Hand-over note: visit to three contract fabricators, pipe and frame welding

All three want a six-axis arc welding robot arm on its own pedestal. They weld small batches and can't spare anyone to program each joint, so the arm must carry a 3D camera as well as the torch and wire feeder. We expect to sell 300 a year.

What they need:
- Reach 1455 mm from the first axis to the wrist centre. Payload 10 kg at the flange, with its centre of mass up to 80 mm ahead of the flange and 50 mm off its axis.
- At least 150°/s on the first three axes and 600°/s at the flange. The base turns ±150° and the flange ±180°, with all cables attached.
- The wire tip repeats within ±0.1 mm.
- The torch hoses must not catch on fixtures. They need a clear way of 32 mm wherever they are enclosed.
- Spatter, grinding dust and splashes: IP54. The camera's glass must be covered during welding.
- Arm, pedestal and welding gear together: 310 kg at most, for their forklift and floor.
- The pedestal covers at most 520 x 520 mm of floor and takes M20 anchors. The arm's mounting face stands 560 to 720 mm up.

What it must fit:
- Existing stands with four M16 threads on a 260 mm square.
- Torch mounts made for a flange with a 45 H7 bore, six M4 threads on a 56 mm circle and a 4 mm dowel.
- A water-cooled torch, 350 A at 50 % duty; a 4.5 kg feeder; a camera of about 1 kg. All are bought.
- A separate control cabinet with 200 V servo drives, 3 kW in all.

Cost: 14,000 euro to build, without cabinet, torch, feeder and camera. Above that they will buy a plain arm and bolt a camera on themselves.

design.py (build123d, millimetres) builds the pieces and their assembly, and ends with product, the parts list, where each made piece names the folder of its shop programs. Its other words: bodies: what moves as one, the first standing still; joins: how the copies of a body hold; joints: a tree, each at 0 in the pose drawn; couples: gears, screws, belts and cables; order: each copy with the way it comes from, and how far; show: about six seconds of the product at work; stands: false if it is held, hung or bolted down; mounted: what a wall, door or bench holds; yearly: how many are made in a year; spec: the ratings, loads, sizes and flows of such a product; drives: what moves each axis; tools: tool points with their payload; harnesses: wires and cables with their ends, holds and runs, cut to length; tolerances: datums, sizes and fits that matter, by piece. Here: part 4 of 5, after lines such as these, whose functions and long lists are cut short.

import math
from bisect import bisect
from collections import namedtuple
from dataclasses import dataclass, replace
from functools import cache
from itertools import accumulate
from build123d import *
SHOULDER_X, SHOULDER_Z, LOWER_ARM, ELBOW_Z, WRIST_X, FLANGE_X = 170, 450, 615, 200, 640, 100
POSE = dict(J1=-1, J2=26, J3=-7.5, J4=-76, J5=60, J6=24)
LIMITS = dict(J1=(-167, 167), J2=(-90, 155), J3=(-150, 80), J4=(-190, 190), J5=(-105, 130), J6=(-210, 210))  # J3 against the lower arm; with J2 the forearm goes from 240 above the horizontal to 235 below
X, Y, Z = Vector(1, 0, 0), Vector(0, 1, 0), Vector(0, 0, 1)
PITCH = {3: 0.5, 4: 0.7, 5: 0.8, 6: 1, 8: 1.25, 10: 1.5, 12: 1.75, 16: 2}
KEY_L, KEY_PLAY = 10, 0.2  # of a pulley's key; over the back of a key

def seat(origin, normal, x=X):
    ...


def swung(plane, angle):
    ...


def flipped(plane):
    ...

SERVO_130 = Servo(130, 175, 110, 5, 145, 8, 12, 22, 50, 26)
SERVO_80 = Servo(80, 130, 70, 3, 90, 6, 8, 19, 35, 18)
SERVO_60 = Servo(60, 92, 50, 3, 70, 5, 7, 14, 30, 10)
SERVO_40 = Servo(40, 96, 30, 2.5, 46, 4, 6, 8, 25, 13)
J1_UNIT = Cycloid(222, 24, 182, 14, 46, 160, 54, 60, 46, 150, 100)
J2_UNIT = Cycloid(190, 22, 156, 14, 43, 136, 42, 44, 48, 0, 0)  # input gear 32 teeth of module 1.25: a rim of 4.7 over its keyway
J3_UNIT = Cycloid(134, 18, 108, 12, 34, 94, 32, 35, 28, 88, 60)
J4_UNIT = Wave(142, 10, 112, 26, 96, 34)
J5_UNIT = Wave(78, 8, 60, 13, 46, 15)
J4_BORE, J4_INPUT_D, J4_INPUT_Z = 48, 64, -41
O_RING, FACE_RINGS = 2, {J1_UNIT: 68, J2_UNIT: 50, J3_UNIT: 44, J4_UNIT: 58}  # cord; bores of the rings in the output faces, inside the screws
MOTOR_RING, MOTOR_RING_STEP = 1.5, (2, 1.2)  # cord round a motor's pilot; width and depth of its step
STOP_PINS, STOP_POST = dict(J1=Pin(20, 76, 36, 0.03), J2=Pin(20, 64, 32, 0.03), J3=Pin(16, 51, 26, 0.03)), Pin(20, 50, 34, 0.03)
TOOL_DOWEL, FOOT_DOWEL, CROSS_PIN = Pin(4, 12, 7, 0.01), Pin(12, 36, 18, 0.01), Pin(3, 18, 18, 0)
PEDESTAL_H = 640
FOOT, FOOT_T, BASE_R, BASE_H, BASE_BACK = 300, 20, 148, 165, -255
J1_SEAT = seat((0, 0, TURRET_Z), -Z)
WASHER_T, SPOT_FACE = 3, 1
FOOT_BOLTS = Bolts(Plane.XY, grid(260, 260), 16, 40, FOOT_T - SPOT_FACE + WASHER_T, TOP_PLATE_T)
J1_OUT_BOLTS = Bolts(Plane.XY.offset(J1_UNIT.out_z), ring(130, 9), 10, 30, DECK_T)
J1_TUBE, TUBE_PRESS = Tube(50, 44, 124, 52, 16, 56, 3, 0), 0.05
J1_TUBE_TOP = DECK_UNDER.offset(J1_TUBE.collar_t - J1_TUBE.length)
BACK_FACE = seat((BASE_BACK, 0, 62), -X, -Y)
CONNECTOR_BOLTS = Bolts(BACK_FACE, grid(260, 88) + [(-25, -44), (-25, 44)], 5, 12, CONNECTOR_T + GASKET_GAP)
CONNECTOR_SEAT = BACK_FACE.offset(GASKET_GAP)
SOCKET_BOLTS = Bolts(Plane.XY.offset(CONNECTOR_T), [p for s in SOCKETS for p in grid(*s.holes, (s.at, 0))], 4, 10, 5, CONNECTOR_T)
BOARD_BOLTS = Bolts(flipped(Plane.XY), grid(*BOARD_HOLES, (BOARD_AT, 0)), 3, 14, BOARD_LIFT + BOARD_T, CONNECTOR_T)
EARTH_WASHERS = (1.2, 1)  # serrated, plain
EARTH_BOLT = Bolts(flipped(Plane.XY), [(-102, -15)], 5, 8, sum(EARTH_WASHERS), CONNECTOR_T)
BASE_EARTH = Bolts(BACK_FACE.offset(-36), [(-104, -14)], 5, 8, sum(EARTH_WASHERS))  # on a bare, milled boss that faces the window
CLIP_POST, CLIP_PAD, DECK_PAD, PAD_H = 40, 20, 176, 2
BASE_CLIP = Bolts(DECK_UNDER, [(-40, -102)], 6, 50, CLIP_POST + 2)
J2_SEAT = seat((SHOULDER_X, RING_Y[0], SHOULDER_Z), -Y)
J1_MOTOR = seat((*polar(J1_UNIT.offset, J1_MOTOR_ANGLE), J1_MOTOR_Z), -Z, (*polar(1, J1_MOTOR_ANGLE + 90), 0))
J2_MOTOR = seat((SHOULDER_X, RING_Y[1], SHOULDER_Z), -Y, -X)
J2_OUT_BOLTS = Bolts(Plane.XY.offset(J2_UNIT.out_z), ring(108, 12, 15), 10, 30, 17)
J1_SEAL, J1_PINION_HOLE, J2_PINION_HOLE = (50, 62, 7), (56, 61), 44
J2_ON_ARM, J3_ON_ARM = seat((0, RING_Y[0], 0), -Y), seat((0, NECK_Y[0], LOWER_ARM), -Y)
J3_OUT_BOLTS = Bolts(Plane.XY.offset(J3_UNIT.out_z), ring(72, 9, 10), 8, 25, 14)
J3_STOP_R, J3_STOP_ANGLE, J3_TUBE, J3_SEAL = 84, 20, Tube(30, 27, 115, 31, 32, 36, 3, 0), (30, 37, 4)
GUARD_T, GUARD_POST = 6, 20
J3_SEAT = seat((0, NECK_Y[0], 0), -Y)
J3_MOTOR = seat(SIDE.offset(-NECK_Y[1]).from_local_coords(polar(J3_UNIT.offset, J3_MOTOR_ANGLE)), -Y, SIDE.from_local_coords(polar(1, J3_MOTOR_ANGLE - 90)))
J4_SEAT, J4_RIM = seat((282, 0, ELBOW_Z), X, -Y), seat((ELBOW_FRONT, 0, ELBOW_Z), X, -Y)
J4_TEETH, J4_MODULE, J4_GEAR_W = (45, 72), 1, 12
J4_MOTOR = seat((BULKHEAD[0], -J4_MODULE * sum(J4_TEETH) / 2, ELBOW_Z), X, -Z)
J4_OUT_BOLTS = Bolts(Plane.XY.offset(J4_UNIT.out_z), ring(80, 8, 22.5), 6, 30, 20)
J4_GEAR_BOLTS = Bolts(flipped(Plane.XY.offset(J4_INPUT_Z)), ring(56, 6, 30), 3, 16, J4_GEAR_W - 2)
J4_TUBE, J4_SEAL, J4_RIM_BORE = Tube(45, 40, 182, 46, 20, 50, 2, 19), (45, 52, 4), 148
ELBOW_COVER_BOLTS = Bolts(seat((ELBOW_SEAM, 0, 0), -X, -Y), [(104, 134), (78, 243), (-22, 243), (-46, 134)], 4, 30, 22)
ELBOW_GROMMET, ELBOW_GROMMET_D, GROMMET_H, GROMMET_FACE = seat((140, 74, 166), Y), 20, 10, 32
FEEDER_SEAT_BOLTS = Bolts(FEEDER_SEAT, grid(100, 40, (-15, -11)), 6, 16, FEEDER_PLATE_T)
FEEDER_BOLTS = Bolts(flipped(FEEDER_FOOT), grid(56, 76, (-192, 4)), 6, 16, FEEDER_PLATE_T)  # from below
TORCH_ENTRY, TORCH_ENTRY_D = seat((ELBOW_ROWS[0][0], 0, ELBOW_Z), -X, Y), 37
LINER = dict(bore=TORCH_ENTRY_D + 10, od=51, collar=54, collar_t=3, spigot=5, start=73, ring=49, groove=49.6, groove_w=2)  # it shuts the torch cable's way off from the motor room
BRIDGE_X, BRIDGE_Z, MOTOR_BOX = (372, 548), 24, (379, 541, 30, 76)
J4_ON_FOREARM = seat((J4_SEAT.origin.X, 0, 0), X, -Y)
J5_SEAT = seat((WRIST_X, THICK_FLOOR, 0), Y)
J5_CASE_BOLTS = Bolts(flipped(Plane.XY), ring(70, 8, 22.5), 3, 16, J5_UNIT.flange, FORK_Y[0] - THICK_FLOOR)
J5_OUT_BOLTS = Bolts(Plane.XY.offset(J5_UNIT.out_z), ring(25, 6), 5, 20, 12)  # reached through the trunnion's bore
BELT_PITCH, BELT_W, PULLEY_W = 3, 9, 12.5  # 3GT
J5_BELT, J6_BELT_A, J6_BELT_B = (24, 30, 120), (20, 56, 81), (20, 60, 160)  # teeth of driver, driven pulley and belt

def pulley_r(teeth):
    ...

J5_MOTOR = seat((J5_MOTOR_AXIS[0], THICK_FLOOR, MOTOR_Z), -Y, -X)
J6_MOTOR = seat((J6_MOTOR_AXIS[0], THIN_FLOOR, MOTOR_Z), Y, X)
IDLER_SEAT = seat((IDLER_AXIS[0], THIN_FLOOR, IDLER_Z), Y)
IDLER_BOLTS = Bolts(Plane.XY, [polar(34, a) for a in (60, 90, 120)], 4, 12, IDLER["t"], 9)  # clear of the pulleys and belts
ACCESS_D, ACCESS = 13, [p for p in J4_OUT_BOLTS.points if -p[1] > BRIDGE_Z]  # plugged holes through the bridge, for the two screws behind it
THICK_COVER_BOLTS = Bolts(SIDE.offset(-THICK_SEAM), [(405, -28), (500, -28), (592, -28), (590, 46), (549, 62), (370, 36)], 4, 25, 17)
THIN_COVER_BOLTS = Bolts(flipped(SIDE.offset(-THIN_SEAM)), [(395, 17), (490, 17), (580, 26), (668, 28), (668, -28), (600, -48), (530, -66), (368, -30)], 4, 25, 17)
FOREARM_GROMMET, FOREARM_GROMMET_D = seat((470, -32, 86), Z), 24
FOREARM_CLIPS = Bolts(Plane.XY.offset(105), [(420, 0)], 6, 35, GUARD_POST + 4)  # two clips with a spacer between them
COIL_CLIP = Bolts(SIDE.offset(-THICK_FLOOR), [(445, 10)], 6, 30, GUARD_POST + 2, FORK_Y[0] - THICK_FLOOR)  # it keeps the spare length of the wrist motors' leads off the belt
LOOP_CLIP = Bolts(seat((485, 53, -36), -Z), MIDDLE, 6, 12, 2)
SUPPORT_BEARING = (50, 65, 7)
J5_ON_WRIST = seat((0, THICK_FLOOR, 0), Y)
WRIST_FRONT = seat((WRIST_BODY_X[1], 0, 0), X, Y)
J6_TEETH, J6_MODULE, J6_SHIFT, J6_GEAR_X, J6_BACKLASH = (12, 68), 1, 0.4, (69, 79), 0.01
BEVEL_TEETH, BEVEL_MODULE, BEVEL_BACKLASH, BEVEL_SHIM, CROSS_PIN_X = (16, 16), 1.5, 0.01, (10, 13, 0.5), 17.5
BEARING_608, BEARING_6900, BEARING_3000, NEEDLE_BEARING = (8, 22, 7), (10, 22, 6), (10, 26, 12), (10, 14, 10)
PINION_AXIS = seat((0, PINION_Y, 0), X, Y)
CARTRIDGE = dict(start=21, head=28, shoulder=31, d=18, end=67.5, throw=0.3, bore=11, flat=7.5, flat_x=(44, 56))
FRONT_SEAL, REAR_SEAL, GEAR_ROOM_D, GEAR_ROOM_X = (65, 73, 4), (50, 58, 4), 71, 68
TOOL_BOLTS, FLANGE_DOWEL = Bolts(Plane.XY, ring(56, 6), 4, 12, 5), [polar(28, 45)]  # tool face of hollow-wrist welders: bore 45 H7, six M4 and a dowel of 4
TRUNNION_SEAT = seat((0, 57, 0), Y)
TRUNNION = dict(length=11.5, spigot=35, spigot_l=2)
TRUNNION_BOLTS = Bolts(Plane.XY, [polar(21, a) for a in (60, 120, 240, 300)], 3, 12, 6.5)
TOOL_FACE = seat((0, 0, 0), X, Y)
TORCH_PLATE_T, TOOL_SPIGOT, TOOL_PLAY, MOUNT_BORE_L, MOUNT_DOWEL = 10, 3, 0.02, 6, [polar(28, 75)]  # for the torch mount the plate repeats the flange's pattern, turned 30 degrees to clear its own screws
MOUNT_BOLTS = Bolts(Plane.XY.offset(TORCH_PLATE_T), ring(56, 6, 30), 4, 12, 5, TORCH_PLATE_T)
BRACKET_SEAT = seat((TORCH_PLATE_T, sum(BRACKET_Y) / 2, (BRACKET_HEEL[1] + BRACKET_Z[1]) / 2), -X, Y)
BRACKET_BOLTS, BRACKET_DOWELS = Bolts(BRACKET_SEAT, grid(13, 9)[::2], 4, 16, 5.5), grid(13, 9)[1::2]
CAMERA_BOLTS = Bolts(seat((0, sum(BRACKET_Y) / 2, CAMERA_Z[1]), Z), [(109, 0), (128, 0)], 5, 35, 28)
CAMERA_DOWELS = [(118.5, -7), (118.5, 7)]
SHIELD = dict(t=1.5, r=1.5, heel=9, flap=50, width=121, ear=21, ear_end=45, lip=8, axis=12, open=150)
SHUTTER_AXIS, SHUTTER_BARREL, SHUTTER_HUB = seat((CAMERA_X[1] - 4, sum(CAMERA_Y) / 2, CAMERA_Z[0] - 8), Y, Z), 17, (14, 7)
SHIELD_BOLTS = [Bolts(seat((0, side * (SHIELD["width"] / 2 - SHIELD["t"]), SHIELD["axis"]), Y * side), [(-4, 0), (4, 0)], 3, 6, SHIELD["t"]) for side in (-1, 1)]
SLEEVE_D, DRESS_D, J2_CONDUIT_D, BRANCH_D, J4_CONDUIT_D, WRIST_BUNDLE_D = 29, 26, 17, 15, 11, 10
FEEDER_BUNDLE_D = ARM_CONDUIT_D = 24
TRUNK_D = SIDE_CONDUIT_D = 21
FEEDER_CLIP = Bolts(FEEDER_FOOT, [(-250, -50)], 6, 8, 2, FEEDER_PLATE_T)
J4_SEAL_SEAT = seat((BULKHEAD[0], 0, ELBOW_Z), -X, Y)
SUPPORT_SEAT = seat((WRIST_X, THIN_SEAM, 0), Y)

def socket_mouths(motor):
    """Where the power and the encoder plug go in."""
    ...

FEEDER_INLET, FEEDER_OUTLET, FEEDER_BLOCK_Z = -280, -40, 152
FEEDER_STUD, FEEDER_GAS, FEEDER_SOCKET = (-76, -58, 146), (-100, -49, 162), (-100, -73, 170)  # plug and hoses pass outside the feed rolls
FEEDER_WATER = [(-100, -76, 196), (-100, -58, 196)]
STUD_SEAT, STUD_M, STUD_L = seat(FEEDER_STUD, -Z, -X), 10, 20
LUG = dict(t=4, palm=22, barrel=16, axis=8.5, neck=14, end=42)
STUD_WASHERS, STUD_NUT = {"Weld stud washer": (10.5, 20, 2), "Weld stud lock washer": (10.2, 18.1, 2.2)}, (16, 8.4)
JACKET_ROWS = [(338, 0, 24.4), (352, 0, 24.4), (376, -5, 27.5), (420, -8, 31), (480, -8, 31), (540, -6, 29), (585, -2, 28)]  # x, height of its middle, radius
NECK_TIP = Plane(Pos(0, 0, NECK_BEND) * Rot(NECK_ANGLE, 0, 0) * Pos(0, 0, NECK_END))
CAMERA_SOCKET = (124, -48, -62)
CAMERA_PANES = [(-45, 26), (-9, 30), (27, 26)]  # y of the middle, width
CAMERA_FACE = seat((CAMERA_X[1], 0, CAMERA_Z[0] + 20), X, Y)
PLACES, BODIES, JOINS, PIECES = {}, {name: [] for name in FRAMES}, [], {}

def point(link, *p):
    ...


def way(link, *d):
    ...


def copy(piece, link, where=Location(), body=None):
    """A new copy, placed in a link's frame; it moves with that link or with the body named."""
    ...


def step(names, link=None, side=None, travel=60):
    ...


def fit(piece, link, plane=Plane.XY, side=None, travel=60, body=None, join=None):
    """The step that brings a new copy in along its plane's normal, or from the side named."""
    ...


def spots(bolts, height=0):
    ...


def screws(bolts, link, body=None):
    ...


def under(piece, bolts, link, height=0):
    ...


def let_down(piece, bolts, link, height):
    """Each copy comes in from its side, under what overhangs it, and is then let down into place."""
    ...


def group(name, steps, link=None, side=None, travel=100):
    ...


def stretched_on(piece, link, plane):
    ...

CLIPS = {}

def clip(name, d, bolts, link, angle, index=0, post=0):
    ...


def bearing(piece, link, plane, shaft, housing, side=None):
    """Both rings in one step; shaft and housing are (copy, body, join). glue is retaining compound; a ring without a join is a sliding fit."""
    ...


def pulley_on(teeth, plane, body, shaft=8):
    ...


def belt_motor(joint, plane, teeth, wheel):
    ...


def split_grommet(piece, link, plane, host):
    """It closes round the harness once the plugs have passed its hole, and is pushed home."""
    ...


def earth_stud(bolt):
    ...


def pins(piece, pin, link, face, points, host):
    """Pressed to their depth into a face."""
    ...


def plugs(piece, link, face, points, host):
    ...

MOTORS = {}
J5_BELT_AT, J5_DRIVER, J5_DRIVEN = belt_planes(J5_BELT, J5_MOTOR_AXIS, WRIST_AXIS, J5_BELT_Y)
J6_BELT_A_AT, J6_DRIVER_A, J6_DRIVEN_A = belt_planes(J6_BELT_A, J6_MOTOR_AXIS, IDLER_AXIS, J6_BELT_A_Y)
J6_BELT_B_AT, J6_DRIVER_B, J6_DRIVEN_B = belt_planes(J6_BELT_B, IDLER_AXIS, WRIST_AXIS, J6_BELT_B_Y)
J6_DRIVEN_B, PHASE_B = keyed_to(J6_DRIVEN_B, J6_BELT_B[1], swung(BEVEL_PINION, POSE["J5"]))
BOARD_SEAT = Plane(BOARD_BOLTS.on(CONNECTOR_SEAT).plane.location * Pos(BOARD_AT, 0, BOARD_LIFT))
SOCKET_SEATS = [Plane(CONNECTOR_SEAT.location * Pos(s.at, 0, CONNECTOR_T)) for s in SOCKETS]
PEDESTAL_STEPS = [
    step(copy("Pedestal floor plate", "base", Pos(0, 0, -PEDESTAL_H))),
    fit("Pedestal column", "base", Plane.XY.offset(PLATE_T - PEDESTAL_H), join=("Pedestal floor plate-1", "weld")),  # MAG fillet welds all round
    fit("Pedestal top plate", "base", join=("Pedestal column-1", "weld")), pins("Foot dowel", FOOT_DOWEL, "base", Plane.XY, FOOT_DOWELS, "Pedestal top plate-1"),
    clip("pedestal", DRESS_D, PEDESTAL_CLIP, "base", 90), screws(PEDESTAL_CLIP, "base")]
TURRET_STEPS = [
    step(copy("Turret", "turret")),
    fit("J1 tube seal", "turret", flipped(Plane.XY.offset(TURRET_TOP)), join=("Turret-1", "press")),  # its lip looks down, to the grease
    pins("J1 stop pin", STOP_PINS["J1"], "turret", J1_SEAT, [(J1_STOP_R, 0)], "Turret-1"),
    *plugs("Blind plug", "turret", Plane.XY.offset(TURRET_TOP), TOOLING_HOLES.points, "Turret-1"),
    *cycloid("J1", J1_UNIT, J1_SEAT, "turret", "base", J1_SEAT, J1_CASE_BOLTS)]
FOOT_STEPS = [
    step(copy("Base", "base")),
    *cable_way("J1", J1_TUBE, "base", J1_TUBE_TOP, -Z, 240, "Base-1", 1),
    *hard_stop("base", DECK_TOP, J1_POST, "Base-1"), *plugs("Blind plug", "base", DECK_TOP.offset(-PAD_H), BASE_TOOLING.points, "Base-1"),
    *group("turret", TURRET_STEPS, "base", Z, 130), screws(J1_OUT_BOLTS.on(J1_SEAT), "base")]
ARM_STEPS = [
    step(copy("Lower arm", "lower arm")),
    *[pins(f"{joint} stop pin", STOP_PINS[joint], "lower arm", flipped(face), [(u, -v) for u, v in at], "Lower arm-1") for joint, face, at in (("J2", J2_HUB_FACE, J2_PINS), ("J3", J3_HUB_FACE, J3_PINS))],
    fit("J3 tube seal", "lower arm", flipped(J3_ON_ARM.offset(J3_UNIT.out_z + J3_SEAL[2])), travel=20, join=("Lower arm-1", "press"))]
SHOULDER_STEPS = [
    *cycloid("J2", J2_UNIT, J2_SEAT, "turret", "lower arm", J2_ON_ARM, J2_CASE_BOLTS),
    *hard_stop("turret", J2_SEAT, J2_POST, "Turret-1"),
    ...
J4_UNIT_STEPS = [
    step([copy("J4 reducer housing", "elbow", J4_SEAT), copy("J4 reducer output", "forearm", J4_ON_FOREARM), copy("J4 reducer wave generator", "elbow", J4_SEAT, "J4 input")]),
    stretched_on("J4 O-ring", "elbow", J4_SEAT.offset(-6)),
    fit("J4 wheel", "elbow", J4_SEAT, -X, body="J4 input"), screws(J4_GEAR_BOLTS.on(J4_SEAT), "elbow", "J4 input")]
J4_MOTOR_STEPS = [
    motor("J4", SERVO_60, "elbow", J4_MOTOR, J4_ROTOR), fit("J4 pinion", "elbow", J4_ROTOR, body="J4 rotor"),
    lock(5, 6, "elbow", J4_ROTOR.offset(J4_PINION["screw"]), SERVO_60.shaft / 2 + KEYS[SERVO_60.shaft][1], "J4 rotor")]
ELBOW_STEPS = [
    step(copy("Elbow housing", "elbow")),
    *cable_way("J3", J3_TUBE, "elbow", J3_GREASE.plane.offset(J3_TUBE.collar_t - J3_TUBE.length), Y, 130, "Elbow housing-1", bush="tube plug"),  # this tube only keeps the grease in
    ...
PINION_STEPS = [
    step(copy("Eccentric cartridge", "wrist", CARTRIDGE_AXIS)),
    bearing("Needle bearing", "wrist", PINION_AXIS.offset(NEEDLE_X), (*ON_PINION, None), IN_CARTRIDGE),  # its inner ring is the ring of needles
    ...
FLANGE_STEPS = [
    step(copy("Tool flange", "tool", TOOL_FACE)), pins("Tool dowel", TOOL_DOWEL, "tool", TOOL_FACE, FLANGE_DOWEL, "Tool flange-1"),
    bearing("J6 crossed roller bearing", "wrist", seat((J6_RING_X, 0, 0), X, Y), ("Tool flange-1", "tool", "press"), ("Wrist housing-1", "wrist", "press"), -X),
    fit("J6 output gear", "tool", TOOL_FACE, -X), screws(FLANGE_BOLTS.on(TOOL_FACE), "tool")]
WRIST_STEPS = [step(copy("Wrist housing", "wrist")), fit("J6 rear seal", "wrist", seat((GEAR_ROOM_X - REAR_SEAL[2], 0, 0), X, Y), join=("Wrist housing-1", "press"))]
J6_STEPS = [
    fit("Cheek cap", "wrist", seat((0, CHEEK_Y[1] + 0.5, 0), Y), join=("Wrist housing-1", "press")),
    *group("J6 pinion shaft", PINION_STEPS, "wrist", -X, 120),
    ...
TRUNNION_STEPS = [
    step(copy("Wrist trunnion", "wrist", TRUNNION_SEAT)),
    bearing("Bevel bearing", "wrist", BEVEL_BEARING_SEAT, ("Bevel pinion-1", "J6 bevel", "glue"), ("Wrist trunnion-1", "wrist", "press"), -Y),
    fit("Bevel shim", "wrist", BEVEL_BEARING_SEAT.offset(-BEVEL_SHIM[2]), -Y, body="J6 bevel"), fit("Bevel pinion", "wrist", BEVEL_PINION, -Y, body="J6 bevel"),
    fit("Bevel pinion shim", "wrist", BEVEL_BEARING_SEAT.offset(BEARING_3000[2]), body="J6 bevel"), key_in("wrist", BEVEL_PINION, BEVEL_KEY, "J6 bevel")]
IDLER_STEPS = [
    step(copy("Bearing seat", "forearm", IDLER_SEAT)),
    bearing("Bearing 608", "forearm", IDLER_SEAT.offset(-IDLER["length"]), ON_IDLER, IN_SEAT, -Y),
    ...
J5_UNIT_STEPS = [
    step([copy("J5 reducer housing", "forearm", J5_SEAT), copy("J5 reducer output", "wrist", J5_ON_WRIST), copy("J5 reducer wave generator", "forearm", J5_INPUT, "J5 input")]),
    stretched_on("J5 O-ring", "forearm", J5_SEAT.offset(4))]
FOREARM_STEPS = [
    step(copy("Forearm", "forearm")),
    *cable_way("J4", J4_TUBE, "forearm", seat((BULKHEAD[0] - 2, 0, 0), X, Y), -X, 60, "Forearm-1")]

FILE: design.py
FORK_STEPS = [
    *plugs("Access plug", "forearm", seat((BRIDGE_X[0], 0, 0), -X, Y), ACCESS, "Forearm-1"), *plugs("Access plug", "forearm", seat((BRIDGE_X[1], 0, 0), X, -Y), ACCESS, "Forearm-1"),
    *group("wrist", WRIST_STEPS, "wrist", X, 150),
    *group("J5 reducer", J5_UNIT_STEPS, "forearm", -Y), screws(J5_CASE_BOLTS.on(J5_SEAT), "forearm"), screws(J5_OUT_BOLTS.on(J5_ON_WRIST), "wrist"),
    *J6_STEPS, *group("trunnion", TRUNNION_STEPS, "wrist", Y), screws(TRUNNION_BOLTS.on(TRUNNION_SEAT), "wrist"),
    bearing("Wrist support bearing", "forearm", SUPPORT_SEAT.offset(-SUPPORT_BEARING[2]), ("Wrist trunnion-1", "wrist", "glue"), ("Forearm-1", "forearm", "glue"))]  # bonded last, where the reducer has set the wrist
WRIST_DRIVE_STEPS = [
    clip("forearm", BRANCH_D, FOREARM_CLIPS, "forearm", 0), under("Spacer 20", FOREARM_CLIPS, "forearm", 2), clip("bridge", BRANCH_D, FOREARM_CLIPS, "forearm", -42, post=GUARD_POST + 2), screws(FOREARM_CLIPS, "forearm"),
    under("Spacer 20", COIL_CLIP, "forearm"), clip("coil", WRIST_BUNDLE_D, COIL_CLIP, "forearm", 180, post=GUARD_POST), screws(COIL_CLIP, "forearm"),
    *group("intermediate shaft", IDLER_STEPS, "forearm", Y), screws(IDLER_BOLTS.on(IDLER_SEAT), "forearm"),
    *pulley_on(J6_BELT_B[1], J6_DRIVEN_B, "J6 bevel", BEARING_3000[0]), *pulley_on(J5_BELT[1], J5_DRIVEN, "J5 input"),
    *belt_motor("J6", J6_MOTOR, J6_BELT_A[0], J6_DRIVER_A), *belt_motor("J5", J5_MOTOR, J5_BELT[0], J5_DRIVER),
    *[{"put": [copy(name, "forearm", at)], "in_place": "wound"}  # endless belts: each slides on with its pulleys and is then tensioned in the slots
      for name, at in (("J5 belt", J5_BELT_AT), ("J6 motor belt", J6_BELT_A_AT), ("J6 wrist belt", J6_BELT_B_AT))]]
HARNESS_STEPS = [  # the arm is still on its assembly stand, which leaves the base open from below
    under("Spacer 40", BASE_CLIP, "base"), clip("base", TRUNK_D, BASE_CLIP, "base", 0, post=CLIP_POST), screws(BASE_CLIP, "base"), *earth_stud(BASE_EARTH),
    split_grommet("J1 dust cap", "base", flipped(J1_TUBE_TOP), "J1 guide tube-1"),
    split_grommet("Elbow grommet", "elbow", ELBOW_GROMMET, "Elbow housing-1"), split_grommet("Forearm grommet", "forearm", FOREARM_GROMMET, "Forearm-1")]
LINER_SEALED = [step(copy("Torch cable liner", "elbow", J4_SEAL_SEAT)), stretched_on("Liner O-ring", "elbow", J4_SEAL_SEAT.offset(-LINER["spigot"] / 2))]
STUD_STEPS = [fit(piece, "elbow", STUD_SEAT.offset(z), travel=STUD_L + 2)
              for piece, z in zip(("Welding lug", *STUD_WASHERS, "Weld stud nut"), accumulate([0, LUG["t"], *(size[2] for size in STUD_WASHERS.values())]))]
CONNECTOR_STEPS = [
    step(copy("Connector plate", "base", CONNECTOR_SEAT)),
    fit("Power socket", "base", SOCKET_SEATS[0]), fit("Encoder socket", "base", SOCKET_SEATS[1]), screws(SOCKET_BOLTS.on(CONNECTOR_SEAT), "base"),
    under("Board spacer", BOARD_BOLTS.on(CONNECTOR_SEAT), "base"), fit("Battery board", "base", BOARD_SEAT), screws(BOARD_BOLTS.on(CONNECTOR_SEAT), "base"),
    *earth_stud(EARTH_BOLT.on(CONNECTOR_SEAT))]
SHIELD_SEAT = Plane(swung(SHUTTER_AXIS, SHIELD["open"]).location * Rot(90, 0, 0) * Pos(0, 0, -SHIELD["axis"]))
BRACKET_STEPS = [
    step(copy("Camera bracket", "tool")),
    pins("Tool dowel", TOOL_DOWEL, "tool", BRACKET_SEAT, BRACKET_DOWELS, "Camera bracket-1"), pins("Tool dowel", TOOL_DOWEL, "tool", flipped(CAMERA_BOLTS.plane), CAMERA_DOWELS, "Camera bracket-1")]
CAMERA_STEPS = [
    step([copy("Camera", "tool"), copy("Camera shutter shaft", "tool", SHIELD_SEAT, "shield")]),
    *[fit("Projector window" if w > 26 else "Camera window", "tool", Plane(CAMERA_FACE.location * Pos(y, 0)), join=("Camera-1", "glue")) for y, w in CAMERA_PANES],  # the camera is sold with them bonded in
    fit("Spatter shield", "tool", SHIELD_SEAT, SHIELD_SEAT.x_dir, body="shield"), *[screws(bolts.on(SHIELD_SEAT), "tool", "shield") for bolts in SHIELD_BOLTS],
    *group("camera bracket", BRACKET_STEPS, "tool", Z), screws(CAMERA_BOLTS, "tool"), fit("Torch plate", "tool", TOOL_FACE, -X), screws(BRACKET_BOLTS, "tool"),
    pins("Tool dowel", TOOL_DOWEL, "tool", TOOL_FACE.offset(TORCH_PLATE_T), MOUNT_DOWEL, "Torch plate-1")]
TIP_SEAT = Plane(TOOL_FACE.location * NECK_TIP.location)
ORDER = [
    *FOOT_STEPS, *SHOULDER_STEPS,
    *group("elbow", ELBOW_STEPS, "elbow", Y), screws(J3_OUT_BOLTS.on(J3_ON_ARM), "lower arm"),
    *group("forearm", FOREARM_STEPS, "forearm", X, 170), screws(J4_OUT_BOLTS.on(J4_ON_FOREARM), "forearm"), *FORK_STEPS, *WRIST_DRIVE_STEPS, *HARNESS_STEPS,
    fit("Connector gasket", "base", BACK_FACE), *group("connector plate", CONNECTOR_STEPS, "base", -X), screws(CONNECTOR_BOLTS, "base"),
    fit("Thick cover gasket", "forearm", side=-Y), fit("Thick cover", "forearm", side=-Y), screws(THICK_COVER_BOLTS, "forearm"),
    fit("Thin cover gasket", "forearm", side=Y), fit("Thin cover", "forearm", side=Y), screws(THIN_COVER_BOLTS, "forearm"),
    *group("liner", LINER_SEALED, "elbow", -X), fit("Elbow gasket", "elbow", side=-X), fit("Elbow cover", "elbow", side=-X), screws(ELBOW_COVER_BOLTS, "elbow"),
    fit("Torch cable bush", "elbow", TORCH_ENTRY, travel=20, join=("Elbow cover-1", "press")),
    *group("pedestal", PEDESTAL_STEPS, "base", -Z),  # the wired and tested arm is lifted onto it
    *let_down("Foot washer", FOOT_BOLTS, "base", FOOT_T - SPOT_FACE), *let_down("Foot bolt", FOOT_BOLTS, "base", FOOT_BOLTS.grip),
    fit("Feeder plate", "elbow"), screws(FEEDER_SEAT_BOLTS, "elbow"), clip("feeder", FEEDER_BUNDLE_D, FEEDER_CLIP, "elbow", 180), screws(FEEDER_CLIP, "elbow"),
    fit("Wire feeder", "elbow"), screws(FEEDER_BOLTS, "elbow"),
    clip("loop", BRANCH_D, LOOP_CLIP, "forearm", -75), screws(LOOP_CLIP, "forearm"),
    *group("camera", CAMERA_STEPS, "tool", X), screws(TOOL_BOLTS.on(TOOL_FACE), "tool"),
    fit("Shock sensor", "tool", TOOL_FACE, travel=150), screws(MOUNT_BOLTS.on(TOOL_FACE), "tool"), fit("Torch body", "tool", TOOL_FACE),
    step([copy("Torch neck", "tool", TOOL_FACE), copy("Union nut", "tool", TOOL_FACE)], "tool", X),
    fit("Gas diffuser", "tool", TIP_SEAT), fit("Contact tip", "tool", TIP_SEAT), fit("Gas nozzle", "tool", TIP_SEAT, travel=90),
    stretched_on("Torch cable jacket", "forearm", Plane.XY), stretched_on("Jacket clamp", "forearm", Plane.YZ.offset(JACKET_ROWS[0][0] + 1)),
    *STUD_STEPS, stretched_on("Terminal boot", "elbow", Pos(FEEDER_STUD))]
JOINS.extend([["Terminal boot-1", "Wire feeder-1", "press"], ["Torch cable bush-1", "Torch cable liner-1", "press"]])
JOINS.extend(["Torch cable jacket-1", other, "clamp"] for other in ("J4 guide tube-1", "Jacket clamp-1"))


# ================================================================ what is made, and what is bought
def made(material, finish, *names):
    PIECES.update({name: {"folder": name.lower().replace(" ", "_"), "material": material, "finish": finish} for name in names})


def thread(d, pitch, plane, z0, z1, male=False, at=(0, 0)):
    return {"male": male, "d": d, "pitch": pitch, "from": list(plane.from_local_coords((*at, z0))), "to": list(plane.from_local_coords((*at, z1)))}


def threads(*sets):
    return [thread(b.m, b.pitch, b.plane, 0, -b.thread, at=p) for b in sets for p in b.points]


def bought(piece, name, material, finish, grams, screwed=None, **more):
    PIECES[piece] = {"bought": name, "material": material, "finish": finish, "grams": grams, **more} | ({"threads": screwed} if screwed else {})


WHITE, BLACK = "#f2f2f0 paint", "#1c1e20 paint"
made("mild steel S235", BLACK, "Pedestal floor plate", "Pedestal column", "Pedestal top plate", "Feeder plate")
made("ductile iron", WHITE, "Base", "Turret", "Lower arm")
made("aluminium A356", WHITE, "Elbow housing", "Elbow cover", "Forearm", "Thick cover", "Thin cover", "Wrist housing")
made("mild steel S235", WHITE, "Connector plate", "Dress plate", "Guard plate", "Standoff")
made("mild steel S235", "zinc steel", "Motor plate")
made("rubber NBR", "light grey rubber", "Connector gasket", "Elbow gasket", "Thick cover gasket", "Thin cover gasket")
made("alloy steel 42CrMo4", "blackened steel", "J4 pinion", "J4 wheel", "J6 output gear", "Tool flange", "J1 stop pin", "J2 stop pin", "J3 stop pin")
made("case-hardening steel 16MnCr5", "blackened steel", "J6 pinion shaft")
made("steel C45", "blackened steel", "Intermediate shaft", "Wrist trunnion", "Eccentric cartridge", "J1 guide tube", "J3 guide tube", "J4 guide tube")
made("aluminium 6061-T6", "#26282c paint", "Bearing clamp plate", "Torch plate")
made("aluminium 6061-T6", "aluminium", "Camera bracket", "Bearing seat", "Torch cable liner")
made("aluminium 5052-H32", "aluminium", "Spatter shield")
made("FR4", "green plastic", "Battery board")

for servo, rating, brake, kg in ((SERVO_130, "2 kW, 6.4 N m", 12, 8), (SERVO_80, "750 W, 2.4 N m", 3.2, 3.2), (SERVO_60, "200 W, 0.64 N m", 1.3, 1.3), (SERVO_40, "100 W, 0.32 N m", 0.35, 0.65)):
    title = f"AC servo motor, {servo.frame} frame, 200 V, {rating}, 3000 rpm (6000 at most), with absolute encoder and 24 V brake {brake} N m"
    bought(f"Servo motor {servo.frame} case", title, "aluminium", BLACK, round(720 * kg))
    bought(f"Servo motor {servo.frame} rotor", title, "steel", "steel", round(280 * kg), [thread(6, 1, Plane.XY, servo.shaft_l, servo.shaft_l - 16)] * (servo.frame >= 80))
CYCLOID_RATIO, J4_RATIO, J5_RATIO = 121, 50, 80
for joint, size, out_bolts, grams in (("J1", "hollow, size 50, 490 N m", J1_OUT_BOLTS, (5600, 7800, 300, 1100)), ("J2", "size 60, 600 N m", J2_OUT_BOLTS, (3300, 5600, 110)), ("J3", "hollow, size 25, 245 N m", J3_OUT_BOLTS, (1600, 2300, 120, 400))):
    title = f"two-stage cycloidal reducer with main bearings, {size}, {CYCLOID_RATIO} to 1"
    for part, mass in zip(("case", "carrier", "input gear", "centre gear"), grams):
        bought(f"{joint} reducer {part}", title, "alloy steel", WHITE if part == "case" else "steel", mass, threads(out_bolts) * (part == "carrier"))
for joint, title, grams, out_bolts, in_bolts in (("J4", f"strain wave reducer, hollow unit 32, {J4_RATIO} to 1, 76 N m, wide bore {J4_BORE}", (2000, 950, 400), J4_OUT_BOLTS, [J4_GEAR_BOLTS]),
                                                 ("J5", f"strain wave reducer, flat unit 17, {J5_RATIO} to 1, 22 N m, with input shaft", (400, 160, 60), J5_OUT_BOLTS, [])):
    for part, mass, tapping in zip(("housing", "output", "wave generator"), grams, ([], [out_bolts], in_bolts)):
        bought(f"{joint} reducer {part}", title, "alloy steel", "steel", mass, threads(*tapping))
for joint, unit in zip(POSE, (J1_UNIT, J2_UNIT, J3_UNIT, J4_UNIT, J5_UNIT)):
    bought(f"{joint} O-ring", f"O-ring {unit.pilot - 4} x {O_RING}, NBR", "rubber NBR", "black rubber", 2)
for piece, size in (("J1 tube seal", J1_SEAL), ("J3 tube seal", J3_SEAL), ("J4 tube seal", J4_SEAL), ("J6 rear seal", REAR_SEAL), ("J6 front seal", FRONT_SEAL)):
    bought(piece, "rotary shaft seal {} x {} x {}, NBR".format(*size), "rubber NBR", "black rubber", 8)
for which, heavier in (("inner", 0), ("outer", 1)):
    PIECES.update({f"Bearing {size} {which} ring": {"bought": f"BEARING {size}"} for size in (608, 6900)})  # sealed and greased for life
    bought(f"Needle bearing {which} ring", "drawn cup needle bearing HK1010, 10 x 14 x 10, 4.4 kN", "bearing steel", "steel", 2)
    bought(f"Bevel bearing {which} ring", "double-row angular contact ball bearing 3000, 10 x 26 x 12, sealed, 5.7 kN", "bearing steel", "steel", 9 + 5 * heavier)
    bought(f"J6 crossed roller bearing {which} ring", "slim crossed roller bearing 60 x 76 x 8, 8.7 kN", "bearing steel", "steel", 30 + 34 * heavier)
    bought(f"Wrist support bearing {which} ring", "thin section bearing 50 x 65 x 7, radial, sealed, 6.4 kN", "bearing steel", "steel", 20 + 12 * heavier)
for teeth in (20, 24, 30, 56, 60):
    bought(f"Pulley {teeth} teeth", f"timing pulley 3GT, 3 mm pitch, {teeth} teeth, 9 mm belt, with keyway", "aluminium 6061", "aluminium", round(teeth * teeth / 45), [thread(3, 0.5, Plane.ZX, 3, pulley_r(teeth) - 1)])
for piece, belt in (("J5 belt", J5_BELT), ("J6 motor belt", J6_BELT_A), ("J6 wrist belt", J6_BELT_B)):
    bought(piece, f"timing belt 3GT, 3 mm pitch, {BELT_W} wide, endless, {belt[2] * BELT_PITCH} long", "rubber", "black rubber", round(0.06 * belt[2]), flexible=True)
for d in (SLEEVE_D, DRESS_D, ARM_CONDUIT_D, TRUNK_D, J2_CONDUIT_D, BRANCH_D, WRIST_BUNDLE_D):
    bought(f"Cable clip {d}", f"rubber-lined P-clip {d}, for M6", "steel", "zinc steel" if d == DRESS_D else "blackened steel", d)
for length in (CLIP_POST, GUARD_POST):
    bought(f"Spacer {length}", f"spacer sleeve 6.4 x 14 x {length}", "steel", "zinc steel", length)
PIECES.update({f"Set screw {size} with thread lock": {"bought": f"ISO4026 {size}"} for size in ("M3x3", "M4x8", "M5x6")})
for piece, pin, standard in (("Stop post", STOP_POST, 8735), ("Foot dowel", FOOT_DOWEL, 8735), ("Tool dowel", TOOL_DOWEL, 8734)):
    bought(piece, f"hardened dowel pin {pin.d} m6 x {pin.length}, steel, ISO {standard}", "hardened steel, 60 HRC", "ground steel", round(pin.d ** 2 * pin.length / 162))
bought("Cross pin", f"coiled spring pin {CROSS_PIN.d} x {CROSS_PIN.length}, heavy, ISO 8748", "spring steel", "steel", 0.8)
bought("Parallel key", f"parallel key 3 x 3 x {KEY_L}, DIN 6885 A", "steel", "steel", 0.7)
SHIMS = {"Bevel shim": BEVEL_SHIM, "Intermediate shim": (8, 10, 0.5), "Bevel pinion shim": (10, 13, 2)}  # each bears on an inner ring only; the bevel shims are picked in steps of 0.01
for piece, size in SHIMS.items():
    bought(piece, "ground bearing spacer {} x {} x {}".format(*size), "steel", "steel", round(0.22 * size[2], 1))
PIECES["Earth washer"] = {"bought": f"ISO7089 M{EARTH_BOLT.m}"}
PIECES["Earth stud"] = {"bought": f"ISO4762 M{EARTH_BOLT.m}x{EARTH_BOLT.length}"}
bought("Earth lock washer", "serrated lock washer M5", "steel", "zinc steel", 0.5)
PIECES["Foot washer"] = {"bought": "ISO7089 M16", "finish": "blackened steel"}
PIECES["Foot bolt"] = {"bought": f"ISO4017 M{FOOT_BOLTS.m}x{FOOT_BOLTS.length}", "finish": "blackened steel"}
bought("Bevel wheel", "case-hardened, lapped bevel gear, module 1.5, 16 teeth, bore 10, with pin hole", "alloy steel", "steel", 18)
bought("Bevel pinion", "case-hardened, lapped bevel pinion on a keyed 10 shank, module 1.5, 16 teeth", "alloy steel", "steel", 30)
bought("Board spacer", "spacer sleeve 3.2 x 6 x 8", "brass", "brass", 1)
bought("Stop buffer", "urethane buffer sleeve 30 x 16 for a 20 post, 90 Shore A", "polyurethane rubber", "light grey plastic", 8)
bought("Wrist grease plug", "screw plug M6 x 6, hexagon socket 3, with sealant", "steel", "zinc steel", 1, [thread(6, 1, Plane.XY, 0, -6, True)])
bought("Grease plug", "taper screw plug DIN906 M10x1, steel, hexagon socket 5, with sealant", "steel", "blackened steel", 4, [thread(10, 1, Plane.XY, 0, -8, True)])
for joint, tube in (("J1", J1_TUBE), ("J4", J4_TUBE)):
    bought(f"{joint} edge bush", f"ribbed edge bush for a {tube.bore} bore", "rubber NBR", "black rubber", round(tube.bore / 15))
bought("J3 tube plug", f"ribbed rubber plug for a {J3_TUBE.bore} hole", "rubber NBR", "light grey rubber", 6)
PIECES["Liner O-ring"] = {"bought": f"ORING {LINER['ring']}x{MOTOR_RING}", "material": "rubber NBR"}
bought("J1 dust cap", f"split, ribbed membrane grommet for a {J1_TUBE.bore} bore", "rubber NBR", "black rubber", 6)
bought("Access plug", f"ribbed rubber plug for a {ACCESS_D} hole", "rubber NBR", "light grey rubber", 1.5)
bought("Terminal boot", "insulating boot for an M10 stud and a 70 mm2 lug", "silicone", "black rubber", 18)
bought("Blind plug", "ribbed rubber plug for a 6.6 hole", "rubber NBR", "light grey rubber", 0.5)
bought("Torch cable bush", f"ribbed rubber bush, bore {TORCH_ENTRY_D}", "rubber NBR", "black rubber", 10)
for piece, d in (("Sealing cap", CARTRIDGE["head"]), ("Cheek cap", TRUNNION["spigot"])):
    bought(piece, f"rubber-covered end cap {d} x 5", "rubber NBR", "black rubber", round(d / 5))
bought("Elbow grommet", f"split, ribbed strain-relief grommet for a conduit of {J4_CONDUIT_D}", "rubber NBR", "black rubber", 4)
bought("Forearm grommet", f"split, ribbed strain-relief grommet for a conduit of {BRANCH_D}", "rubber NBR", "black rubber", 5)
bought("Power socket", "heavy-duty bulkhead connector with flange gasket, size 10 B, modular: 20 crimp contacts 500 V 16 A, 17 of 160 V 10 A, two earth terminals", "aluminium", "grey paint", 190)
bought("Encoder socket", "heavy-duty bulkhead connector with flange gasket, size 6 B, modular: two inserts of 25 crimp contacts 50 V 4 A", "aluminium", "grey paint", 130)
bought("Wire feeder", "four-roll robot wire feeder, 24 V 80 W, with gas valve and insulated foot", "aluminium", "light grey paint", 4500, [*threads(FEEDER_BOLTS), thread(STUD_M, PITCH[STUD_M], STUD_SEAT, 0, STUD_L, True)])
bought("Welding lug", f"tubular cable lug 70 mm2, for an M{STUD_M} stud", "copper", "copper", 45)
bought("Weld stud lock washer", f"spring lock washer M{STUD_M}, DIN 127 B", "spring steel", "zinc steel", 3)
PIECES.update({"Weld stud washer": {"bought": f"ISO7089 M{STUD_M}"}, "Weld stud nut": {"bought": f"ISO4032 M{STUD_M}"}})
bought("Torch cable jacket", "zipped cable jacket, 60 x 230, neoprene", "rubber CR", "black rubber", 90, flexible=True)
bought("Jacket clamp", "hose clip 49 x 7", "stainless steel", "blackened steel", 5, flexible=True)
TORCH = "water-cooled robot MIG/MAG torch neck, 350 A, 22 degrees, with captive union nut"
bought("Shock sensor", "torch mount with shock sensor and insulating flange, for hollow wrists with a 45 bore, six M4 on a 56 circle and a dowel of 4", "aluminium", "#3a3c42 paint", 650, [thread(36, 1.5, Plane.XY, 108, 96)])
bought("Torch body", "torch neck holder, 350 A", "brass", "chrome", 320, [thread(36, 1.5, Plane.XY, 108, 96, True), thread(30, 1.5, Plane.XY, 136, 150, True)])
bought("Torch neck", TORCH, "stainless steel", "stainless steel", 420, [thread(16, 1.5, NECK_TIP, 0, 14, True), thread(10, 1, NECK_TIP, 14, 4)])
bought("Union nut", TORCH, "PA6-GF30", "black plastic", 35, [thread(30, 1.5, Plane.XY, 136, 152)])
bought("Gas diffuser", "gas diffuser M10 x 1 to M6", "brass", "brass", 35, [thread(10, 1, Plane.XY, 14, 5, True), thread(6, 1, Plane.XY, 52, 43)])
bought("Contact tip", "contact tip M6 for 1.2 wire", "copper", "copper", 12, [thread(6, 1, Plane.XY, 52, 44, True)])
bought("Gas nozzle", "conical gas nozzle with insulator, 15 bore", "copper", "nickel", 90, [thread(16, 1.5, Plane.XY, 0, 14)])
CAMERA = "structured-light 3D welding camera, 48 V 20 W over Ethernet, with a built-in shutter servo of 0.1 N m with encoder"
bought("Camera", CAMERA, "aluminium", "#dcdcde paint", 900, threads(CAMERA_BOLTS))
bought("Camera shutter shaft", CAMERA, "stainless steel", "blackened steel", 30, threads(*SHIELD_BOLTS))
bought("Camera window", "filter glass 26 x 22 x 2", "glass", "#30343c plastic", 3)
bought("Projector window", "cover glass 30 x 22 x 2", "glass", "#6a30e0 plastic", 3)


# ================================================================ axes and drives
def hinge(name, on, moves, link, plane):
    limits = {"range": [q - POSE[name] for q in LIMITS[name]]} if name in LIMITS else {}
    return {"name": name, "type": "hinge", "on": on, "moves": moves, "at": point(link, plane.origin), "axis": way(link, plane.z_dir), **limits}


def spindle(name, link, plane):
    return hinge(name, link, name, link, plane)

JOINTS = [
    hinge("J1", "base", "turret", "base", flipped(J1_SEAT)), hinge("J2", "turret", "lower arm", "turret", flipped(J2_SEAT)), hinge("J3", "lower arm", "elbow", "elbow", flipped(J3_SEAT)),
    hinge("J4", "elbow", "forearm", "elbow", J4_SEAT), hinge("J5", "forearm", "wrist", "forearm", J5_SEAT), hinge("J6", "wrist", "tool", "wrist", WRIST_FRONT),
    spindle("J1 centre gear", "turret", J1_SEAT), spindle("J1 rotor", "turret", J1_MOTOR), spindle("J2 rotor", "turret", J2_MOTOR),
    spindle("J3 centre gear", "elbow", J3_SEAT), spindle("J3 rotor", "elbow", J3_MOTOR), spindle("J4 input", "elbow", J4_SEAT), spindle("J4 rotor", "elbow", J4_MOTOR),
    spindle("J5 input", "forearm", flipped(J5_SEAT)), spindle("J5 rotor", "forearm", J5_MOTOR),
    spindle("J6 pinion", "wrist", PINION_AXIS.offset(CARTRIDGE["start"])), spindle("J6 bevel", "wrist", TRUNNION_SEAT), spindle("J6 intermediate", "forearm", IDLER_SEAT), spindle("J6 rotor", "forearm", J6_MOTOR),
    hinge("shutter", "tool", "shield", "tool", SHUTTER_AXIS) | {"range": [-SHIELD["open"], 0]}]


def inside_unit(follows, drive, ratio, joint, first, second):
    return {"follows": follows, "drive": drive, "ratio": ratio, "between": [f"{joint} reducer {first}-1", f"{joint} reducer {second}-1"], "unit": True}


def offset_drive(joint, unit):
    stage = unit.wheel_d / (2 * unit.offset - unit.wheel_d)
    return [inside_unit(f"{joint} centre gear", joint, CYCLOID_RATIO / stage, joint, "centre gear", "carrier"), inside_unit(f"{joint} rotor", f"{joint} centre gear", -stage, joint, "input gear", "centre gear")]


COUPLES = [
    *offset_drive("J1", J1_UNIT), inside_unit("J2 rotor", "J2", -CYCLOID_RATIO, "J2", "input gear", "carrier"), *offset_drive("J3", J3_UNIT),
    inside_unit("J4 input", "J4", -J4_RATIO, "J4", "wave generator", "output"),
    {"follows": "J4 rotor", "drive": "J4 input", "ratio": -J4_TEETH[1] / J4_TEETH[0], "between": ["J4 pinion-1", "J4 wheel-1"]},
    inside_unit("J5 input", "J5", J5_RATIO, "J5", "wave generator", "output"),
    {"follows": "J5 rotor", "drive": "J5 input", "between": ["Pulley 24 teeth-1", "Pulley 30 teeth-1"], "belt": "J5 belt-1"},
    {"follows": "J6 pinion", "drive": "J6", "ratio": -J6_TEETH[1] / J6_TEETH[0], "between": ["J6 pinion shaft-1", "J6 output gear-1"]},
    {"follows": "J6 bevel", "drive": "J6 pinion", "ratio": -BEVEL_TEETH[1] / BEVEL_TEETH[0], "between": ["Bevel pinion-1", "Bevel wheel-1"]},
    {"follows": "J6 intermediate", "drive": "J6 bevel", "between": ["Pulley 20 teeth-1", "Pulley 60 teeth-1"], "belt": "J6 wrist belt-1"},  # this pulley lies on J5, so the J6 motor also turns 8.4 times for each turn of J5
    {"follows": "J6 rotor", "drive": "J6 intermediate", "between": ["Pulley 20 teeth-2", "Pulley 56 teeth-1"], "belt": "J6 motor belt-1"}]
RATINGS = dict(J1=(490, 1225, 169), J2=(600, 1500, 169), J3=(230, 610, 169), J4=(35, 105, 301), J5=(22, 43, 220), J6=(11, 22, 743))  # rated and peak N m, degrees a second
DRIVES = [{"joint": j, "by": MOTORS[j], "rated": rated, "peak": peak, "speed": speed, "brake": True} | ({"with": "J5"} if j == "J6" else {}) for j, (rated, peak, speed) in RATINGS.items()]
DRIVES.append({"joint": "shutter", "by": ["Camera-1", "Camera shutter shaft-1"], "rated": 0.1, "peak": 0.2, "speed": 360})


# ================================================================ wiring
def end(on, by, link, at, out, **ways):
    return {"on": on, "by": by, "at": point(link, at), "out": way(link, out)} | {word: way(link, d) for word, d in ways.items()}


def open_end(link, at, out):
    return {"by": "open", "body": link, "at": point(link, at), "out": way(link, out)}


def hold(link, at, along, by=None):
    return {"at": point(link, at), "along": way(link, along)} | ({"by": by, "after": by} if by else {})


def via(link, *points):
    return [point(link, p) for p in points]


def conduit(bore, *run):
    return {"via": list(run), "cover": f"conduit {bore}"}


# motor, link, seat, wire, amps, power plug and the way its cable leaves, encoder plug and the way its cable leaves
LEADS = dict(J1=(SERVO_130, "turret", J1_MOTOR, "AWG14", 11, "M23 6", (1, -1, -0.6), "M12 8", (1, -1, -0.8)),
             J2=(SERVO_130, "turret", J2_MOTOR, "AWG14", 11, "M23 6", (0, -1, -0.3), "M12 8", (0, -1, -1)),
             J3=(SERVO_80, "elbow", J3_MOTOR, "AWG18", 4.4, "M17 6", None, "M12 8", None),
             J4=(SERVO_60, "elbow", J4_MOTOR, "AWG22", 1.6, "Micro-Fit 2x3", None, "M8 8", (0, 1, 0)),
             J5=(SERVO_40, "forearm", J5_MOTOR, "AWG24", 0.9, "Micro-Fit 2x3", None, "M8 8", (0, -1, -0.25)),
             J6=(SERVO_40, "forearm", J6_MOTOR, "AWG24", 0.9, "Micro-Fit 2x3", None, "M8 8", (0, -1, 0)))
MOTOR_ENDS, MOTOR_WIRES, ENCODER_CABLES = {}, [], []
for k, (joint, (servo, link, plane, size, amps, *plugs)) in enumerate(LEADS.items()):
    for kind, mouth, plug, leaves in zip(("power", "encoder"), socket_mouths(servo), plugs[::2], plugs[1::2]):
        ways = {"exit": leaves} if leaves else {"row": plane.y_dir}
        MOTOR_ENDS[f"{joint} {kind}"] = end(MOTORS[joint][0], plug, link, plane.from_local_coords(mouth), plane.x_dir, **ways) | {"keyed": f"coding pin and sleeve {joint}"}
    brake = size if amps < 2 else "AWG24"
    for pin, (net, wire, load) in enumerate((("U", f"{size} flex red", amps), ("V", f"{size} flex white", amps), ("W", f"{size} flex blue", amps), ("PE", f"{size} flex green-yellow", 0),
                                             ("BRAKE", f"{brake} flex orange", 0.8), ("BRAKE_0V", f"{brake} flex grey", 0.8)), 1):
        MOTOR_WIRES.append(["PE" if net == "PE" else f"{joint}_{net}", f"power.{6 * k + pin}", f"{joint} power.{pin}", wire, load])
    cores = ((f"{joint}_5V", "red", 0.1), (f"{joint}_0V", "black", 0.1), (f"{joint}_DATA_P", "blue", 0.02), (f"{joint}_DATA_N", "white", 0.02),
             (f"BAT_{joint}", "brown", 0.001), ("GND", "grey", 0.001), (f"{joint}_SCREEN", "green", 0))  # the last is the screen's drain wire
    first = len(cores) * k
    MOTOR_WIRES += [[f"BAT_{joint}", f"battery.{2 * k + 1}", f"signal.{first + 5}", "AWG26 flex brown", 0.001], ["GND", f"battery.{2 * k + 2}", f"signal.{first + 6}", "AWG26 flex grey", 0.001]]
    ENCODER_CABLES.append({"kind": "6x0.14 screened twisted-pair robot cable", "d": 4.5, "from": "signal", "to": f"{joint} encoder",
                           "cores": [[net, str(first + pin), str(pin), colour, load] for pin, (net, colour, load) in enumerate(cores, 1)]})

# It is laid from the turret both ways. The motor plugs pass the hollow of the lower arm and the holes of the split grommets;
# the base end goes down J1 with its crimped contacts bare, and they are then pushed into their inserts.
# Outside the castings the motor wires lie in closed polyamide conduit, which is screwed into each plug's housing;
# these fittings and the branch pieces at the forks are left out
ROBOT_HARNESS = {
    "name": "Robot", "after": "@J6 motor",
    "ends": {"power": end("Power socket-1", "heavy-duty", "base", SOCKET_SEATS[0].offset(-12).origin, X), "signal": end("Encoder socket-1", "heavy-duty", "base", SOCKET_SEATS[1].offset(-12).origin, X),
             "battery": {"board": "Battery board-1", "ref": "J1", "fitted_in_place": True},
             "earth": end("Earth stud-2", "ring M5", "base", spots(EARTH_BOLT.on(CONNECTOR_SEAT), EARTH_WASHERS[0])[0].origin, (0, -0.3, -1), row=X),
             "frame": end("Earth stud-1", "ring M5", "base", spots(BASE_EARTH, EARTH_WASHERS[0])[0].origin, -Y, row=-X), **MOTOR_ENDS},
    "holds": {**{name: CLIPS[name] for name in ("trunk", "hood", "sleeve", "guard", "recess", "standoff", "side", "bridge", "coil")}, "base": CLIPS["base"] | {"after": CLIPS["base"]["by"]},
              "box": hold("base", (-140, 20, 50), (1, 0.5, 0)), "J3": hold("elbow", (135, 112, 146), (-1, 0, -0.9)),
              "elbow": hold("elbow", ELBOW_GROMMET.offset(-3).origin, Y, "Elbow grommet-1"),
              "forearm": hold("forearm", FOREARM_GROMMET.offset(-3).origin, Z, "Forearm grommet-1"), "wrist": hold("forearm", (442, -80, 51), (0.7, 1, 0.1))},
    "runs": [["power", 185, "box"], ["signal", 165, "box"], ["battery", 190, "box"], ["earth", 215, "box"],  # slack to draw the connector plate out when the cells are changed
             ["frame", 150, "box"], ["box", 125, "base"],
             {"via": ["base", 550, *via("base", (20, 78, 48), (75, 35, 40), (70, -20, 35), (25, -15, 40), (0, 0, 85), (0, 0, 232), (-16, -16, 270)), "trunk"], "cover": "sleeve"},  # half a coil round J1 shares its turn with the rise; the sleeve is a closed one of silicone on glass
             conduit(10, "trunk", 133, *via("turret", (-98, -81, 288), (-119, -74, 302), (-129, -55, 317)), "J1 power"), {"via": ["trunk", 170, "J1 encoder"], "cover": "braid"},
             conduit(12, "trunk", 240, *via("turret", (-94, -93, 298), (-98, -97, 345), (-70, -68, 382), (-42, -39, 380)), "hood"),
             conduit(10, "hood", 164, "J2 power"), {"via": ["hood", 230, "J2 encoder"], "cover": "braid"},
             {"via": ["trunk", 112, *via("turret", (-84, -87, 272), (-85, -105, 261), (-76, -121, 250)), "sleeve"], "cover": "shrink"},  # the leg of a thick, flame-retardant shrink boot, which bends tighter than conduit
             conduit(21, "sleeve", 480, *via("turret", (70, -150, 285), (150, -140, 410)), "guard"),
             conduit(17, "guard", 420, *via("lower arm", (0, -120, 180), (0, -132, 320)), "recess",
                     660, *via("elbow", (-50, -150, 0), (26, -155, 99), (85, -155, 160), (145, -145, 275), (175, -100, 360)), "standoff"),  # a free bow over J3
             conduit(15, "standoff", 250, *via("elbow", (183, 42, 361), (183, 85, 321), (183, 107, 272)), "side"), conduit(10, "side", 91, "J3"),
             conduit(8, "J3", 97, "J3 power"), {"via": ["J3", 110, "J3 encoder"], "cover": "braid"}, conduit(8, "side", 93, "elbow"),
             ["elbow", 148, *via("elbow", (130, 10, 148), (122, -35, 134)), "J4 power"], ["elbow", 145, *via("elbow", (120, 25, 158), (95, -10, 150)), "J4 encoder"],
             conduit(11, "standoff", 680, *via("elbow", (180, 75, 362), (170, 165, 255), (220, 180, 140), (320, 150, 150)), "bridge", 97, "forearm"),  # a free loop that wraps half round the forearm each way
             ["forearm", 134, *via("forearm", (472, -58, 52), (476, -86, 25)), "coil", 132, *via("forearm", (406, -90, 3), (399, -96, 28), (418, -99, 48)), "wrist"],
             ["wrist", 88, "J5 power"], ["wrist", 104, "J5 encoder"], ["wrist", 102, "J6 power"], ["wrist", 51, "J6 encoder"]],
    "wires": [*MOTOR_WIRES, ["PE", "power.37", "earth.1", "AWG14 flex green-yellow"], ["PE", "power.38", "frame.1", "AWG14 flex green-yellow"]], "cables": ENCODER_CABLES}
ROBOT_HARNESS["ends"]["power"] |= {"drawn": "Power socket-1", "fitted_in_place": True, "amps": 16}  # phases lie on the 16 A module, brakes on the 10 A one; the pins are numbered by motor
ROBOT_HARNESS["ends"]["signal"] |= {"drawn": "Encoder socket-1", "fitted_in_place": True, "amps": 4, "keyed": "a smaller housing than the power socket"}

FEEDER_CORES = [("FEED_A", "red 1.5 mm2", 3.3), ("FEED_B", "black 1.5 mm2", 3.3), ("GAS_24V", "brown", 0.2), ("GAS_0V", "blue", 0.2), ("SHOCK_24V", "white", 0.02), ("SHOCK_IN", "grey", 0.02),
                ("TACHO_A", "yellow", 0.01), ("TACHO_B", "green", 0.01)]
STANDOFF_TIE = {"tie": CLIPS["standoff"]["by"], "at": list(Vector(CLIPS["standoff"]["at"]) + Vector(way("elbow", Z)) * (ARM_CONDUIT_D / 2 + 5.5)), "along": CLIPS["standoff"]["along"]}
SUPPLY_HARNESS = {
    "name": "Welding supply",
    "ends": {"source": open_end("base", (-330, 90, 14 - PEDESTAL_H), X),  # the lines run on over the floor to the source
             "current": end("Wire feeder-1", "ring M10", "elbow", STUD_SEAT.from_local_coords((LUG["end"], 0, LUG["axis"])), -X, row=-Z) | {"drawn": "Welding lug-1"}, "gas": end("Wire feeder-1", "fitting", "elbow", FEEDER_GAS, -X),
             "flow": end("Wire feeder-1", "fitting", "elbow", FEEDER_WATER[0], -X), "return": end("Wire feeder-1", "fitting", "elbow", FEEDER_WATER[1], -X),
             "control": end("Wire feeder-1", "M17 8", "elbow", FEEDER_SOCKET, -X), "camera": end("Camera-1", "M12 8", "tool", CAMERA_SOCKET, -X)},
    "holds": {**{name: CLIPS[name] for name in ("pedestal", "turret", "low", "high", "feeder", "forearm", "loop")}, "standoff": STANDOFF_TIE},
    "runs": [{"via": ["source", 730, *via("base", (-190, 80, -480), (-175, 75, -90)), "pedestal", 1600, *via("base", (-175, -75, -90), (-200, -110, -480), (-320, -170, -480), (-300, -185, 120)),  # a free loop, long enough to wrap half round the base
                      "turret", 600, *via("turret", (110, -182, 275), (211, -184, 389)), "low", 198, "high"], "cover": "braid"},
             {"via": ["high", 800, *via("elbow", (-110, -190, -125), (-250, -180, -150), (-370, -185, -100), (-420, -190, 10), (-370, -140, 110)), "feeder"], "cover": "ties"},  # the water hoses run through without quick couplings
             ["feeder", 136, "current"], ["feeder", 160, "gas"], ["feeder", 110, "control"], ["feeder", 173, "flow"], ["feeder", 173, "return"],
             {"via": ["high", 790, *via("lower arm", (-25, -168, 500)), *via("elbow", (-66, -160, 0), (14, -163, 110), (72, -163, 170), (135, -155, 285), (172, -110, 374)), "standoff",
                      675, *via("elbow", (184, 85, 376), (184, 178, 260), (230, 180, 155), (320, 135, 165)), "forearm"], "cover": "sleeve"},  # the camera's cable is tied along the motor conduit; only the tie at the standoff is drawn
             {"via": ["forearm", 310, *via("forearm", (482, 55, 108), (496, 102, 40), (496, 102, -25)), "loop",
                      545, *via("forearm", (505, -20, -62), (462, -62, -75), (418, -15, -85), (455, 30, -90), (560, 25, -95)), "camera"], "cover": "conduit 11"}],
    "wires": [["WELD", "source.1", "current.1", "70 mm2 silicone black", 248]],
    "cables": [{"kind": "blue PU hose", "d": 6, "from": "source", "to": "flow"}, {"kind": "red PU hose", "d": 6, "from": "source", "to": "return"},
               {"kind": "black PU hose", "d": 8, "from": "source", "to": "gas"},
               {"kind": "8x0.25 robot cable", "d": 8, "from": "source", "to": "control", "cores": [[net, str(pin + 1), str(pin), core, load] for pin, (net, core, load) in enumerate(FEEDER_CORES, 1)]},
               {"kind": "Cat6 robot cable", "d": 5.2, "from": "source", "to": "camera", "amps": 0.4}]}
TORCH_HARNESS = {  # each end is a brass central connector for current, water, gas and wire
    "name": "Torch cable", "after": "Wire feeder-1",
    "ends": {"feeder": end("Wire feeder-1", "fitting", "elbow", (FEEDER_OUTLET, 0, ELBOW_Z), X), "torch": end("Shock sensor-1", "fitting", "tool", (TORCH_PLATE_T, 0, 0), -X)},
    "runs": [{"via": ["feeder", 798, *via("forearm", (165, 0, 0), (345, 0, 0), (480, 0, -8)), *via("wrist", (55, 0, 0)), "torch"], "cover": "sleeve"}],
    "cables": [*[{"kind": f"black water-cooled power hose, {use}", "d": 7, "from": "feeder", "to": "torch", "amps": 175} for use in ("flow", "return")],  # 6 mm2 of copper rope lies in the water of each: 150 W, or 2 K at 1 litre a minute
               *[{"kind": f"black {use} hose", "d": d, "from": "feeder", "to": "torch"} for use, d in (("gas", 6), ("steel-lined wire", 7))]],
    "wires": [[net, f"feeder.{k}", f"torch.{k}", "AWG24 flex white", 0.02] for k, net in enumerate(("SHOCK_24V", "SHOCK_IN"), 1)]}
WIRE_CONDUIT = {
    "name": "Wire conduit",
    "ends": {"feeder": end("Wire feeder-1", "fitting", "elbow", (FEEDER_INLET, 0, ELBOW_Z), -X), "spool": open_end("base", (-520, 160, 14 - PEDESTAL_H), (1, 0, 0.6))},  # it runs on to a spool that stands apart
    "runs": [["feeder", 2660, *via("elbow", (-440, 10, 140), (-490, 24, -20)), *via("base", (-330, 90, 500), (-400, 130, -300)), "spool"]],
    "cables": [{"kind": "grey PE hose", "d": 11, "from": "feeder", "to": "spool"}]}
